We keep hearing the same thing from people who run server rooms: cords going from the front of a rack to the back leave an open hole. Cold air leaks through and it looks a mess. I'd like us to make a 1U brush panel for passing cables, about 60,000 a year. It goes on standard 19-inch posts (EIA-310-E / IEC 60297-3-100): 482.6 mm wide, 43.65 mm high at most with its finish, M6 screws on 465.1 x 31.75 mm centres, and 450 mm clear between the posts. It has to come out forwards without anyone touching the units above and below.

People will push through anything from a patch cord to a power plug 20 mm high, with less than 10 N. Give them at least 350 mm of width to use. With no cables in, no more than 5% of the opening should be left uncovered, and it should close up again whichever way a cord is pulled out. Reckon on 30 N of cords hanging on it with no more than 1 mm of sag, and a 50 N push or tug by hand anywhere on the frame. Neither may leave it bent. Cords mustn't lie on sharp edges. The frame needs to be earthed to bare posts, 0.1 ohm or less.

Dealers post these singly, so keep it under 350 g. It must fit our standard carton, 460 x 80 x 30 mm inside; customers will have an ordinary screwdriver. We're a sheet-metal works and don't make brushes. Our tumbler takes nothing longer than 200 mm, and there's nobody to deburr by hand.

# The design

## What the brief settles

The rack fixes the outline and the screw pattern. The frame is 43.4 mm high bare, and 0.08 mm of powder on each face brings it to 43.56 mm. The 0.09 mm left under the 43.65 limit has to cover the tolerances of rolling and powder.

Two load cases matter:
- 30 N of cords hanging on the lower edge of the opening.
- 50 N from a hand on either edge, down or rearward.

The carton is the awkward demand. Its longest inside diagonal is √(460² + 80² + 30²) = 468 mm, so a 482.6 mm panel doesn't go in at any angle.

## Getting 482.6 mm into a 460 mm carton

| Option | At the brief's limits | Verdict |
|---|---|---|
| One-piece panel | 482.6 mm against a 468 mm diagonal | Doesn't fit |
| Two halves joined in the middle | Fits, but puts a joint in each narrow rail and splits the curtain | Rejected |
| 440 mm body with two loose ears | Fits with 20 mm to spare; rails and curtain stay whole | Chosen |

The customer fits each ear with two screws. Each ear has a tongue behind the body's face and steps forward by the body's thickness, so the two faces are level.

## One curtain or two

Two curtains could meet at mid-height, each half as long. For the same bend angle, a filament's tip force goes with 1/length², so each would push back four times as hard. I estimate 6 N for a power plug through one full-length curtain. Four times that is 24 N, against a limit of 10 N.

So there is one curtain, hanging from the top. The window is 388 x 29 mm. With the bristles bent right back, about 25 mm of height stays free for the 20 mm plug.

The bristles are 29 mm long and their tips stop 0.6 mm above the sill. That leaves a slit of 0.6/29 = 2% of the window. It also lets the tips swing past the sill both ways, so the curtain can close after a pull to the front or the rear.

## Rails 7.2 mm high

The window leaves a rail 7.2 mm high above and below. Left flat in 2 mm sheet, a rail has a section modulus of 7.2 x 2²/6 = 4.8 mm³. A 50 N push in the middle, with the ends clamped, gives 50 x 388/8 = 2,425 N·mm, or about 505 MPa. DC01 steel may yield from 140 MPa (EN 10130), so the rails must be folded.

Folded in 1.2 mm sheet to a depth of 7.7 mm, the lower rail has I of about 125 mm⁴ and Z of about 32 mm³:
- **30 N down:** 30 x 388/8/32 = 45 MPa. Sag is 30 x 388³/(192 x 210,000 x 125) = 0.35 mm.
- **50 N down:** 76 MPa and 0.58 mm.
- **50 N down on the upper rail:** Z is about 25 mm³, giving 97 MPa. A third of the way along, the same load gives 50 x 388 x 4/27 = 2,870 N·mm at the rail's end, or 115 MPa.

Folding a 2 mm body the same way would add about 115 g and bring the panel to some 380 g, over the limit.

## A sill that needs no deburring

The body is too long for the tumbler, so its shape has to keep cords off raw edges. The punch rolls the window's front edge over to a 0.3 mm radius, and its burr faces inward. The lower flange rises behind the sill to the same height, then curls in by 90°. A cord rests on the rolled front edge and on the curl's 2.4 mm outer radius, bridging the 2.9 mm gap between the cut edges.

That gap is also the passage for the ear's tongue: 2.74 mm coated, for a coated tongue of 2.16 mm.

At the window's ends nothing stands behind the edge, so a cord pulled sideways would lie on the burr. One more hit before rolling coins the burr down to a 0.3 mm radius, all round the window.

## Holding the brush without fasteners

We buy the strip brush with a steel back 4.8 mm wide and 5 mm high. Its nylon is flame-retardant, to UL 94 V-0: plain nylon would come with no known rating, and V-0 allows no burning drips, which would fall on the cords. Rivets would show on the face, so the upper flange forms a groove instead. It is 5.3 mm wide bare and 5.14 mm coated, which leaves 0.34 mm of play. Groove plus two sheets gives the 7.7 mm depth.

A 45° hook on the lip's edge reaches about 1 mm under the back and wedges it towards the face. The opening beside the hook is 3.8 mm, so the 4.8 mm back can't drop through.

The brush slides in from one end. A ball punch then dents the lip 1.2 mm deep past each end, narrowing the groove to 4.1 mm, so the brush stays in while the ears are off. Once fitted, the tongues stand 0.5 mm from its ends and centre it.

## The ear joint

The ear is 2 mm sheet, which gives four turns of M3 thread; 1.2 mm would give only 2.4. Two screws 24 mm apart stop it turning. The body's 3.4 mm holes are 3.24 mm once coated, so the body can sit at most 0.12 mm off the ear's centre line.

The ear can also tilt within that play. Its top edge runs 23.8 mm out from the screws, so play and tilt together lift it by up to 0.12 x √(1 + (23.8/12)²) = 0.27 mm. Ears as high as the body, sitting opposite ways, would take the outline to 43.56 + 2 x 0.27 = 44.1 mm, past the 43.65 limit. The ears are therefore 42.8 mm high, or 42.96 mm coated: 42.96 + 2 x 0.27 = 43.5 mm, within the body's own height. The webs outside their slots are still 2 mm.

The ear is thinnest at its step. If the ears were held rigidly, a 50 N push a third of the way along would give 50 x 465 x 4/27 = 3,440 N·mm at the rack screws and about 3,080 at the step. A 45° step would be 1.4 mm thick and see some 215 MPa, well past 140. Spread over 2.4 mm, twice its rise, the step is 1.8 mm thick and sees 3,080/(42.8 x 1.79²/6) = 135 MPa. It ends 222.8 mm from the panel's middle, so even with the slots' 2 mm of play sideways it passes the posts at 225 mm.

A 6 mm screw ends 1.7 mm inside the panel's depth; an 8 mm one would stick out at the rear. Twelve teeth 0.15 mm high under each head cut through the 0.08 mm coat and earth the body to the ear's bare thread. A bare land round each slot is to carry the earth on to the post; the model still shows the ears powdered all over, so their drawing must call for bare lands and threads.

## Pieces, materials and processes

| Piece | Material | Process at 60,000 a year | What it asks of the shape |
|---|---|---|---|
| Body, 1 | DC01 steel, 1.2 mm, black powder | Punched and coined flat, roll formed, cut to length, coated, staked | One section throughout; window 4.8 mm clear of the bends; inside radius of one thickness |
| Ear, 2 alike | DC01 steel, 2 mm, black powder | Progressive die, tapped, step coined, tumbled, coated with threads and lands masked | Same part at both ends; webs of at least one thickness |
| Strip brush, 1 | Galvanised back, 0.2 mm black flame-retardant nylon to UL 94 V-0 | Bought, 419 mm long, ends pinched | Stock back; fitted after the powder oven |
| Ear screw, 4 | Blackened steel, M3 x 6 | Bought, serrated under the head | None |

The body has six bends. On a press brake that is 360,000 strokes a year; roll forming does it in 26 km of strip.

## Order of assembly

1. Punch the body's window, coin its burr and roll the body; stamp and tumble the ears; coat both.
2. Slide the brush in, centre it, stake the lip past both ends and comb the bristles.
3. Pack the body, the loose ears and the four screws.
4. The customer slides a tongue behind each end, drives two screws into each ear from the front, and bolts the panel to the rack.

## Check against the brief

| Target | Verdict |
|---|---|
| Rack outline and holes | Width and slots met: 482.6 mm bare, 465.1 x 31.75 mm. Height 43.56 mm coated, not shown until the tolerances are known; if they add over 0.09 mm, the body must be rolled lower. With all their play and tilt, the lower ears span 43.5 mm |
| Comes out forwards | Met: 445.6 mm at the ears' steps, against 450 mm |
| Usable width 350 mm | Met: 388 mm |
| 20 mm plug under 10 N | Room met; force estimated at 6 N, to be tested with the flame-retardant nylon |
| 5% uncovered | Met: 2% at the nominal trim. The brush order must limit it to 0.8 mm short, which keeps the slit under 5%, and 0.5 mm long, so that the tips still clear the sill |
| Closes after either pull | Tips clear the sill; to be tested after long use |
| 30 N, 1 mm sag | 0.35 mm with clamped ends, but free ends would give four times that, 1.4 mm. How firmly the ends hold must be worked out, then tested; if the sag is over 1 mm, the body needs thicker sheet |
| 50 N by hand, no set | Not shown, against a yield of 140 MPa: rails at 115 MPa or less with clamped ends, but up to 194 MPa with free ends; if the ends hold too loosely to keep them under 140, the body needs steel with a higher guaranteed yield. Ears at about 180 MPa if held rigidly (see below) |
| No sharp edges under cords | Met on the sill for ordinary cords, and at the window's ends, where the burr is coined down; to be tested with thin fibres, which may dip into the gap; if they do, the curl's cut edge must be coined too |
| 0.1 ohm to bare posts | To be tested |
| Under 350 g | Met: 267 g |
| Carton | Met: 440 mm body in 460 mm; 75 mm wide with the ears beside it, in 80 mm; 8 mm deep, in 30 mm |
| Ordinary screwdriver | Met: four cross-recessed screws hold the ears |

**Still open**
- The ears are too weak on paper across their slots. Held rigidly, they would see 3,440 N·mm there on 28.8 x 2²/6 = 19.2 mm³, or about 180 MPa, against a yield that may be as low as 140. A push on one rail, 18 mm off the ears' middle, loads one slot harder still. The ears' own flex lowers this, but by how much must be worked out. Unless it brings them under 140 MPa, they need steel with a higher guaranteed yield, such as HC260LA; then a test must show it.
- The slots leave M6 screws about 0.4 mm of play up and down. A panel bolted on low can touch the unit below under a hard tug. The slots must be narrower, or the fitting sheet must have the panel centred before it is bolted tight.

**Weak spots I accept**
- A small wedge stays open beside each cord.
- The brush can't be replaced.
- There is no strain relief or bend-radius guide.
- Painted posts need bonding cage nuts.

design.py (build123d, millimetres) builds the pieces and their assembly, and ends with product, the parts list, where each made piece names the folder of its shop programs. Its other words: bodies: what moves as one, the first standing still; joins: how the copies of a body hold; joints: a tree, each at 0 in the pose drawn; flexible: thin and springy; order: each copy with the way it comes from, and how far; show: about six seconds of the product at work; stands: false if it is held, hung or bolted down; mounted: what a wall, door or bench holds; set: formed after fitting; flexes: a piece that bends as the hinge; in_place: wound, tied or threaded where it sits; carries: the load of its use; yearly: how many are made in a year; spec: the ratings, loads, sizes and flows of such a product; tools: tool points with their payload.

FILE: design.py
"""1U brush cable panel with detachable ears. The face lies in y = 0 and the rack stands behind it."""
from math import asin, degrees, radians, tan

from build123d import *


# Rack face: EIA-310-E / IEC 60297-3-100, 1U, slots for M6; with its coat the panel stays under 43.65
WIDTH, HEIGHT = 482.6, 43.4
RACK_X, RACK_Z = 465.1, 31.75
SLOT_L, SLOT_W = 10, 7
COAT = 0.08  # powder on each face

# Body
BODY_L, DEPTH = 440, 7.7
BODY_T, BODY_R = 1.2, 1.2  # sheet and inside bend radius
WINDOW_L, WINDOW_H, WINDOW_R = 388, 29, 0.6  # the punch rounds the square corners
WINDOW_EDGE = 0.3  # rolled over by the punch on the front, coined on the back
SCREW_IN, SCREW_Z, CLEAR_D = 6.5, 24, 3.4  # from the body's end, apart, clearance hole for M3 to ISO 273
LIP, HOOK, HOOK_ANGLE = 2.6, 1.6, 45  # the upper lip and its hook make the groove that the brush slides into
CURL, CURL_ANGLE = 1.2, 90  # the lower lip rises to the sill's height and curls in, short of the tongues; cords run over its bend
RAIL = (HEIGHT - WINDOW_H) / 2
FACE, FLANGE, RETURN = (size - 2 * (BODY_R + BODY_T) for size in (HEIGHT, DEPTH, RAIL))  # the flats between the bends
# Flats and bends of each half of the section, from the middle of the face outward
HALVES = {-1: ((FACE / 2, FLANGE, RETURN, CURL), (90, 90, CURL_ANGLE)),
          1: ((FACE / 2, FLANGE, LIP, HOOK), (90, 90, HOOK_ANGLE))}

# Ear
EAR_L = (WIDTH - BODY_L) / 2
EAR_H = 42.8  # lower than the body, so that the ears stay within its height for all their play and tilt
EAR_T = 2  # four turns of M3
EAR_CORNER = 4
TONGUE_L, TONGUE_H, TONGUE_CORNER = 10, 37.5, 1  # corners rounded
SEAM = 0.4  # the shoulders and the foot of the step, from the body's end: room for two coats and the screws' play
STEP_L, STEP_R = 2.4, 0.5  # the coined step runs twice its rise, which keeps it 1.8 thick and leaves a small V at the seam
SLOT_X = (RACK_X - BODY_L) / 2

# Ear screw: M3 x 6 pan washer head, cross recess H1
THREAD, THREAD_PITCH, SCREW_L, TIP_CHAMFER = 3, 0.5, 6, 0.35
RIM_D, RIM_H, HEAD_D, HEAD_H, HEAD_R = 7, 0.7, 5.2, 2.4, 1.5
CROSS_L, CROSS_W, CROSS_DEEP, CROSS_SLOPE = 3.2, 0.8, 1.7, 60
TEETH, TEETH_D, TOOTH_L, TOOTH_H = 12, 5.2, 1.2, 0.15  # under the rim: they cut through the coat, bond body to ear and lock the screw

# Strip brush, bought cut to length
BRUSH_L = BODY_L - 2 * TONGUE_L - 1  # the tongues stop it at both ends
CHANNEL_W, CHANNEL_H, CHANNEL_T, CHANNEL_R, NECK = 4.8, 5, 0.6, 1.5, 0.8  # its steel back
PINCHED, LEAD_IN = 1.5, 0.4  # each end is pinched shut and deburred
TRIM = 29  # the tips end just over the sill, and so spring back from either side
TUFT_D, TUFT_PITCH, FLARE = 0.9, 1, 2
HANKS = 26
FILL_L = BRUSH_L - 2 * PINCHED
HANK_L = FILL_L / HANKS
HEADROOM = 0.4  # over the brush, which lies on the hook and is wedged against the face by it
BRUSH_Y, BRUSH_Z = BODY_T + COAT + CHANNEL_W / 2, HEIGHT - BODY_T - HEADROOM - CHANNEL_H  # the channel's mouth
BEND_Z = BRUSH_Z - 3  # the bristles bend just under the hook
PARTED = 90  # a power plug bends them right over

# Stakes: a ball punch dents the upper lip past each end of the brush, which so stays in while the ears are off
STAKE_R, STAKE_H = 2.5, 1.2  # the punch's radius and the dent's depth
STAKE_X, STAKE_Z = BRUSH_L / 2 + STAKE_R, (FACE - LIP) / 2

HANK_X = {f"Bristles-{n + 1}": (n + 0.5) * HANK_L - FILL_L / 2 for n in range(HANKS)}
IN_WINDOW = range(2, HANKS)  # the first and the last hank lie almost wholly behind the body's ends
SCREW_AT = [(side * (BODY_L / 2 - SCREW_IN), 0, (HEIGHT + up * SCREW_Z) / 2) for side in (-1, 1) for up in (1, -1)]


def make_body(staked=True):
    """Rolled C-section with the window: a groove for the brush behind the upper rail, a box behind the lower one."""
    with BuildPart() as body:
        with BuildSketch(Plane.YZ):
            for up, (flats, bends) in HALVES.items():
                with BuildLine():
                    flat = PolarLine((BODY_T / 2, 0), flats[0], up * 90)
                    for angle, length in zip(bends, flats[1:]):
                        bend = JernArc(flat @ 1, flat % 1, BODY_R + BODY_T / 2, -up * angle)
                        flat = PolarLine(bend @ 1, length, direction=bend % 1)
                trace(line_width=BODY_T)
        extrude(amount=BODY_L / 2, both=True)
        with BuildSketch(Plane.XZ):
            RectangleRounded(WINDOW_L, WINDOW_H, WINDOW_R)
        extrude(amount=-BODY_T, mode=Mode.SUBTRACT)
        fillet([edge for face in body.faces() for wire in face.inner_wires() for edge in wire.edges()], WINDOW_EDGE)
        with Locations(Plane.XZ):
            with GridLocations(BODY_L - 2 * SCREW_IN, SCREW_Z, 2, 2):
                Hole(CLEAR_D / 2, BODY_T)
        if staked:
            for y, mode in ((DEPTH - BODY_T, Mode.ADD), (DEPTH, Mode.SUBTRACT)):
                with Locations(Plane.XZ.offset(-y)):
                    with Locations((-STAKE_X, STAKE_Z), (STAKE_X, STAKE_Z)):
                        Sphere(STAKE_R, degrees(asin(1 - STAKE_H / STAKE_R)), align=(Align.CENTER, Align.CENTER, Align.MIN), mode=mode)
    return body.part


def ear_section(margin=0):
    """The ear seen from above, stepped back by the body's thickness; x = 0 is the body's end."""
    front = [(-TONGUE_L - margin, BODY_T), (SEAM, BODY_T), (SEAM + STEP_L, 0), (EAR_L + margin, 0)]
    with BuildSketch() as section:
        Polygon(*front, *[(x, y + EAR_T) for x, y in reversed(front)], align=None)
        fillet(section.vertices().sort_by(Axis.X)[2:-2], STEP_R)
    return section.sketch


def make_ear():
    """Slotted plate, level with the body's face, and a tongue with two tapped holes that lies behind it."""
    with BuildPart() as ear:
        extrude(ear_section(), amount=HEIGHT / 2, both=True)
        with BuildSketch(Plane.XZ) as outline:
            with Locations((SEAM, 0)):
                Rectangle(EAR_L - SEAM, EAR_H, align=(Align.MIN, Align.CENTER))
                Rectangle(TONGUE_L + SEAM, TONGUE_H, align=(Align.MAX, Align.CENTER))
            _, lower, upper, _ = outline.vertices().group_by(Axis.Y)
            fillet(lower + upper, TONGUE_CORNER)
            fillet(outline.vertices().group_by(Axis.X)[-1], EAR_CORNER)
            with Locations((SLOT_X, RACK_Z / 2), (SLOT_X, -RACK_Z / 2)):
                SlotOverall(SLOT_L, SLOT_W, mode=Mode.SUBTRACT)
            with Locations((-SCREW_IN, SCREW_Z / 2), (-SCREW_IN, -SCREW_Z / 2)):
                Circle(THREAD / 2, mode=Mode.SUBTRACT)
        extrude(amount=-DEPTH, mode=Mode.INTERSECT)
    return ear.part


def brush_section(inset):
    """Outline of the brush's back, or of the fill inside it; z = 0 is its mouth."""
    with BuildSketch() as section:
        Rectangle(CHANNEL_W - 2 * inset, CHANNEL_H - inset, align=(Align.CENTER, Align.MIN))
        fillet(section.vertices().group_by(Axis.Y)[-1], CHANNEL_R - inset)
        chamfer(section.vertices().group_by(Axis.Y)[0], NECK)
    return section.sketch


def make_brush_channel():
    """Back of the strip brush: a steel U, closed over the roots of the bristles and shut at its ends."""
    with BuildPart() as channel:
        extrude(Plane.YZ * brush_section(0), amount=BRUSH_L / 2, both=True)
        chamfer(channel.faces().filter_by(Axis.X).edges(), LEAD_IN)
        extrude(Plane.YZ * brush_section(CHANNEL_T), amount=FILL_L / 2, both=True, mode=Mode.SUBTRACT)
    return channel.part


def make_bristles():
    """A length of the strip brush's fill: its root in the channel, and two staggered rows."""
    with BuildPart() as bristles:
        extrude(Plane.YZ * brush_section(CHANNEL_T), amount=HANK_L / 2, both=True)
        for side in (-1, 1):
            with BuildSketch():
                with Locations((side * TUFT_PITCH / 4, side * TUFT_PITCH / 2)):
                    with GridLocations(TUFT_PITCH, 0, round(HANK_L / TUFT_PITCH), 1):
                        Circle(TUFT_D / 2)
            extrude(amount=TRIM, dir=(0, side * tan(radians(FLARE)), -1))
    return bristles.part


def make_ear_screw():
    """Pan head with a washer rim, whose teeth bear on z = 0."""
    with BuildPart() as screw:
        with BuildSketch(Plane.XZ) as profile:
            Polygon((0, -SCREW_L), (THREAD / 2, -SCREW_L), (THREAD / 2, TOOTH_H), (RIM_D / 2, TOOTH_H), (RIM_D / 2, RIM_H),
                    (HEAD_D / 2, RIM_H), (HEAD_D / 2, HEAD_H), (0, HEAD_H), align=None)
            fillet(profile.vertices().group_by(Axis.Y)[-1].sort_by(Axis.X)[-1], HEAD_R)
        revolve(axis=Axis.Z)
        chamfer(screw.edges().group_by(Axis.Z)[0], TIP_CHAMFER)
        for plane in (Plane.XZ, Plane.YZ):
            with BuildSketch(plane):
                with Locations((0, HEAD_H)):
                    Trapezoid(CROSS_L, CROSS_DEEP, CROSS_SLOPE, rotation=180, align=(Align.CENTER, Align.MIN))
            extrude(amount=CROSS_W / 2, both=True, mode=Mode.SUBTRACT)
        with BuildSketch(Plane.XY.offset(TOOTH_H)):
            with PolarLocations(TEETH_D / 2, TEETH):
                Rectangle(TOOTH_L, 3 * TOOTH_H)
        extrude(amount=-TOOTH_H, taper=45)
    return screw.part


if __name__ == "__main__":
    ear, screw, bristles = make_ear(), make_ear_screw(), make_bristles()
    assembly = Compound(children=[
        Location((0, 0, HEIGHT / 2)) * make_body(),  # Body-1
        Location((-BODY_L / 2, 0, HEIGHT / 2), (0, 180, 0)) * ear,  # Ear-1
        Location((BODY_L / 2, 0, HEIGHT / 2)) * ear,  # Ear-2
        Location((0, BRUSH_Y, BRUSH_Z)) * make_brush_channel(),  # Brush channel-1
        *[Location((x, BRUSH_Y, BRUSH_Z)) * bristles for x in HANK_X.values()],  # Bristles
        *[Location(at, (90, 0, 0)) * screw for at in SCREW_AT],  # Ear screw
    ])

POWDER_BLACK = "#2e3032 paint"  # matt black powder coat
STRIP_BRUSH = f"strip brush, galvanised back {CHANNEL_W} x {CHANNEL_H}, black flame-retardant nylon 0.2 to UL 94 V-0, trim {TRIM}, {BRUSH_L} long, ends pinched"
CORD_LOAD, HAND_LOAD = 30, 50  # newtons: cords that hang on the lower rail, a hand's push or tug on either rail

product = {
    "name": "1U rack brush cable panel",
    "yearly": 60000,
    "pieces": {
        "Body": {"folder": "body", "material": "steel DC01", "finish": POWDER_BLACK, "set": True},
        "Ear": {"folder": "ear", "material": "steel DC01", "finish": POWDER_BLACK},
        "Brush channel": {"bought": STRIP_BRUSH, "material": "galvanised steel DX51D", "finish": "zinc steel", "grams": 30},
        "Bristles": {"bought": STRIP_BRUSH, "material": "PA6", "finish": "#1e2226 plastic", "grams": 0.9, "flexible": True},
        "Ear screw": {"bought": "M3x6 cross-recessed pan washer head screw, serrated under the head", "material": "cold-heading steel C10C",
                      "finish": "blackened steel", "grams": 0.8,
                      "threads": [{"male": True, "d": THREAD, "pitch": THREAD_PITCH, "from": [0, 0, 0], "to": [0, 0, -SCREW_L]}]},
    },
    "bodies": {"panel": ["Body-1"], **{f"hank {n}": [f"Bristles-{n}"] for n in IN_WINDOW}},
    "joins": [[hank, "Brush channel-1", "crimp"] for hank in HANK_X],  # as the brush is bought
    "joints": [{"name": f"bend {n}", "type": "hinge", "on": "panel", "moves": f"hank {n}", "flexes": f"Bristles-{n}",
                "at": [HANK_X[f"Bristles-{n}"], BRUSH_Y, BEND_Z], "axis": [1, 0, 0], "range": [-PARTED, PARTED]} for n in IN_WINDOW],
    "order": [
        {"group": "brush", "steps": [  # bought as one unit: the brush maker folds the fill into the channel, as one layer
            {"put": ["Brush channel-1"]}, *[{"put": [hank], "in_place": "wound"} for hank in HANK_X]]},
        {"put": ["Body-1"]},
        {"put": ["@brush"], "from": [1, 0, 0], "travel": BODY_L},
        {"put": ["Ear-1"], "from": [-1, 0, 0], "travel": 15},
        {"put": ["Ear-2"], "from": [1, 0, 0], "travel": 15},
        {"put": [f"Ear screw-{n}" for n in (1, 2, 3, 4)], "from": [0, -1, 0], "travel": 10},
    ],
    "show": [{"move": {"bend 6": 60}, "seconds": 1.2}, {"move": {"bend 11": -60}, "seconds": 1.2},
             {"move": {"bend 19": PARTED, "bend 20": PARTED}, "seconds": 1.6},
             {"move": {f"bend {n}": 0 for n in (6, 11, 19, 20)}, "seconds": 2}],
    "stands": False,
    "mounted": ["Ear-1", "Ear-2"],
    "carries": [{"on": ["Body-1"], "newtons": CORD_LOAD}],
    "spec": {"size": [WIDTH, DEPTH + HEAD_H, HEIGHT], "grams": 267, "mates": [["Ear-1", "rack 19 1U"]],
             "loads": [{"on": "Body-1", "newtons": CORD_LOAD, "way": [0, 0, -1], "at": [0, BODY_T / 2, RAIL]},
                       {"on": "Body-1", "newtons": HAND_LOAD, "way": [0, 0, -1], "at": [0, DEPTH - BODY_T - BODY_R, RAIL]},
                       {"on": "Body-1", "newtons": HAND_LOAD, "way": [0, 1, 0], "at": [0, 0, HEIGHT - RAIL / 2]}],
             "swap": {"pull": [0, -1, 0], "grip": "Body-1", "tools": True}},  # four rack screws, which belong to the rack
}
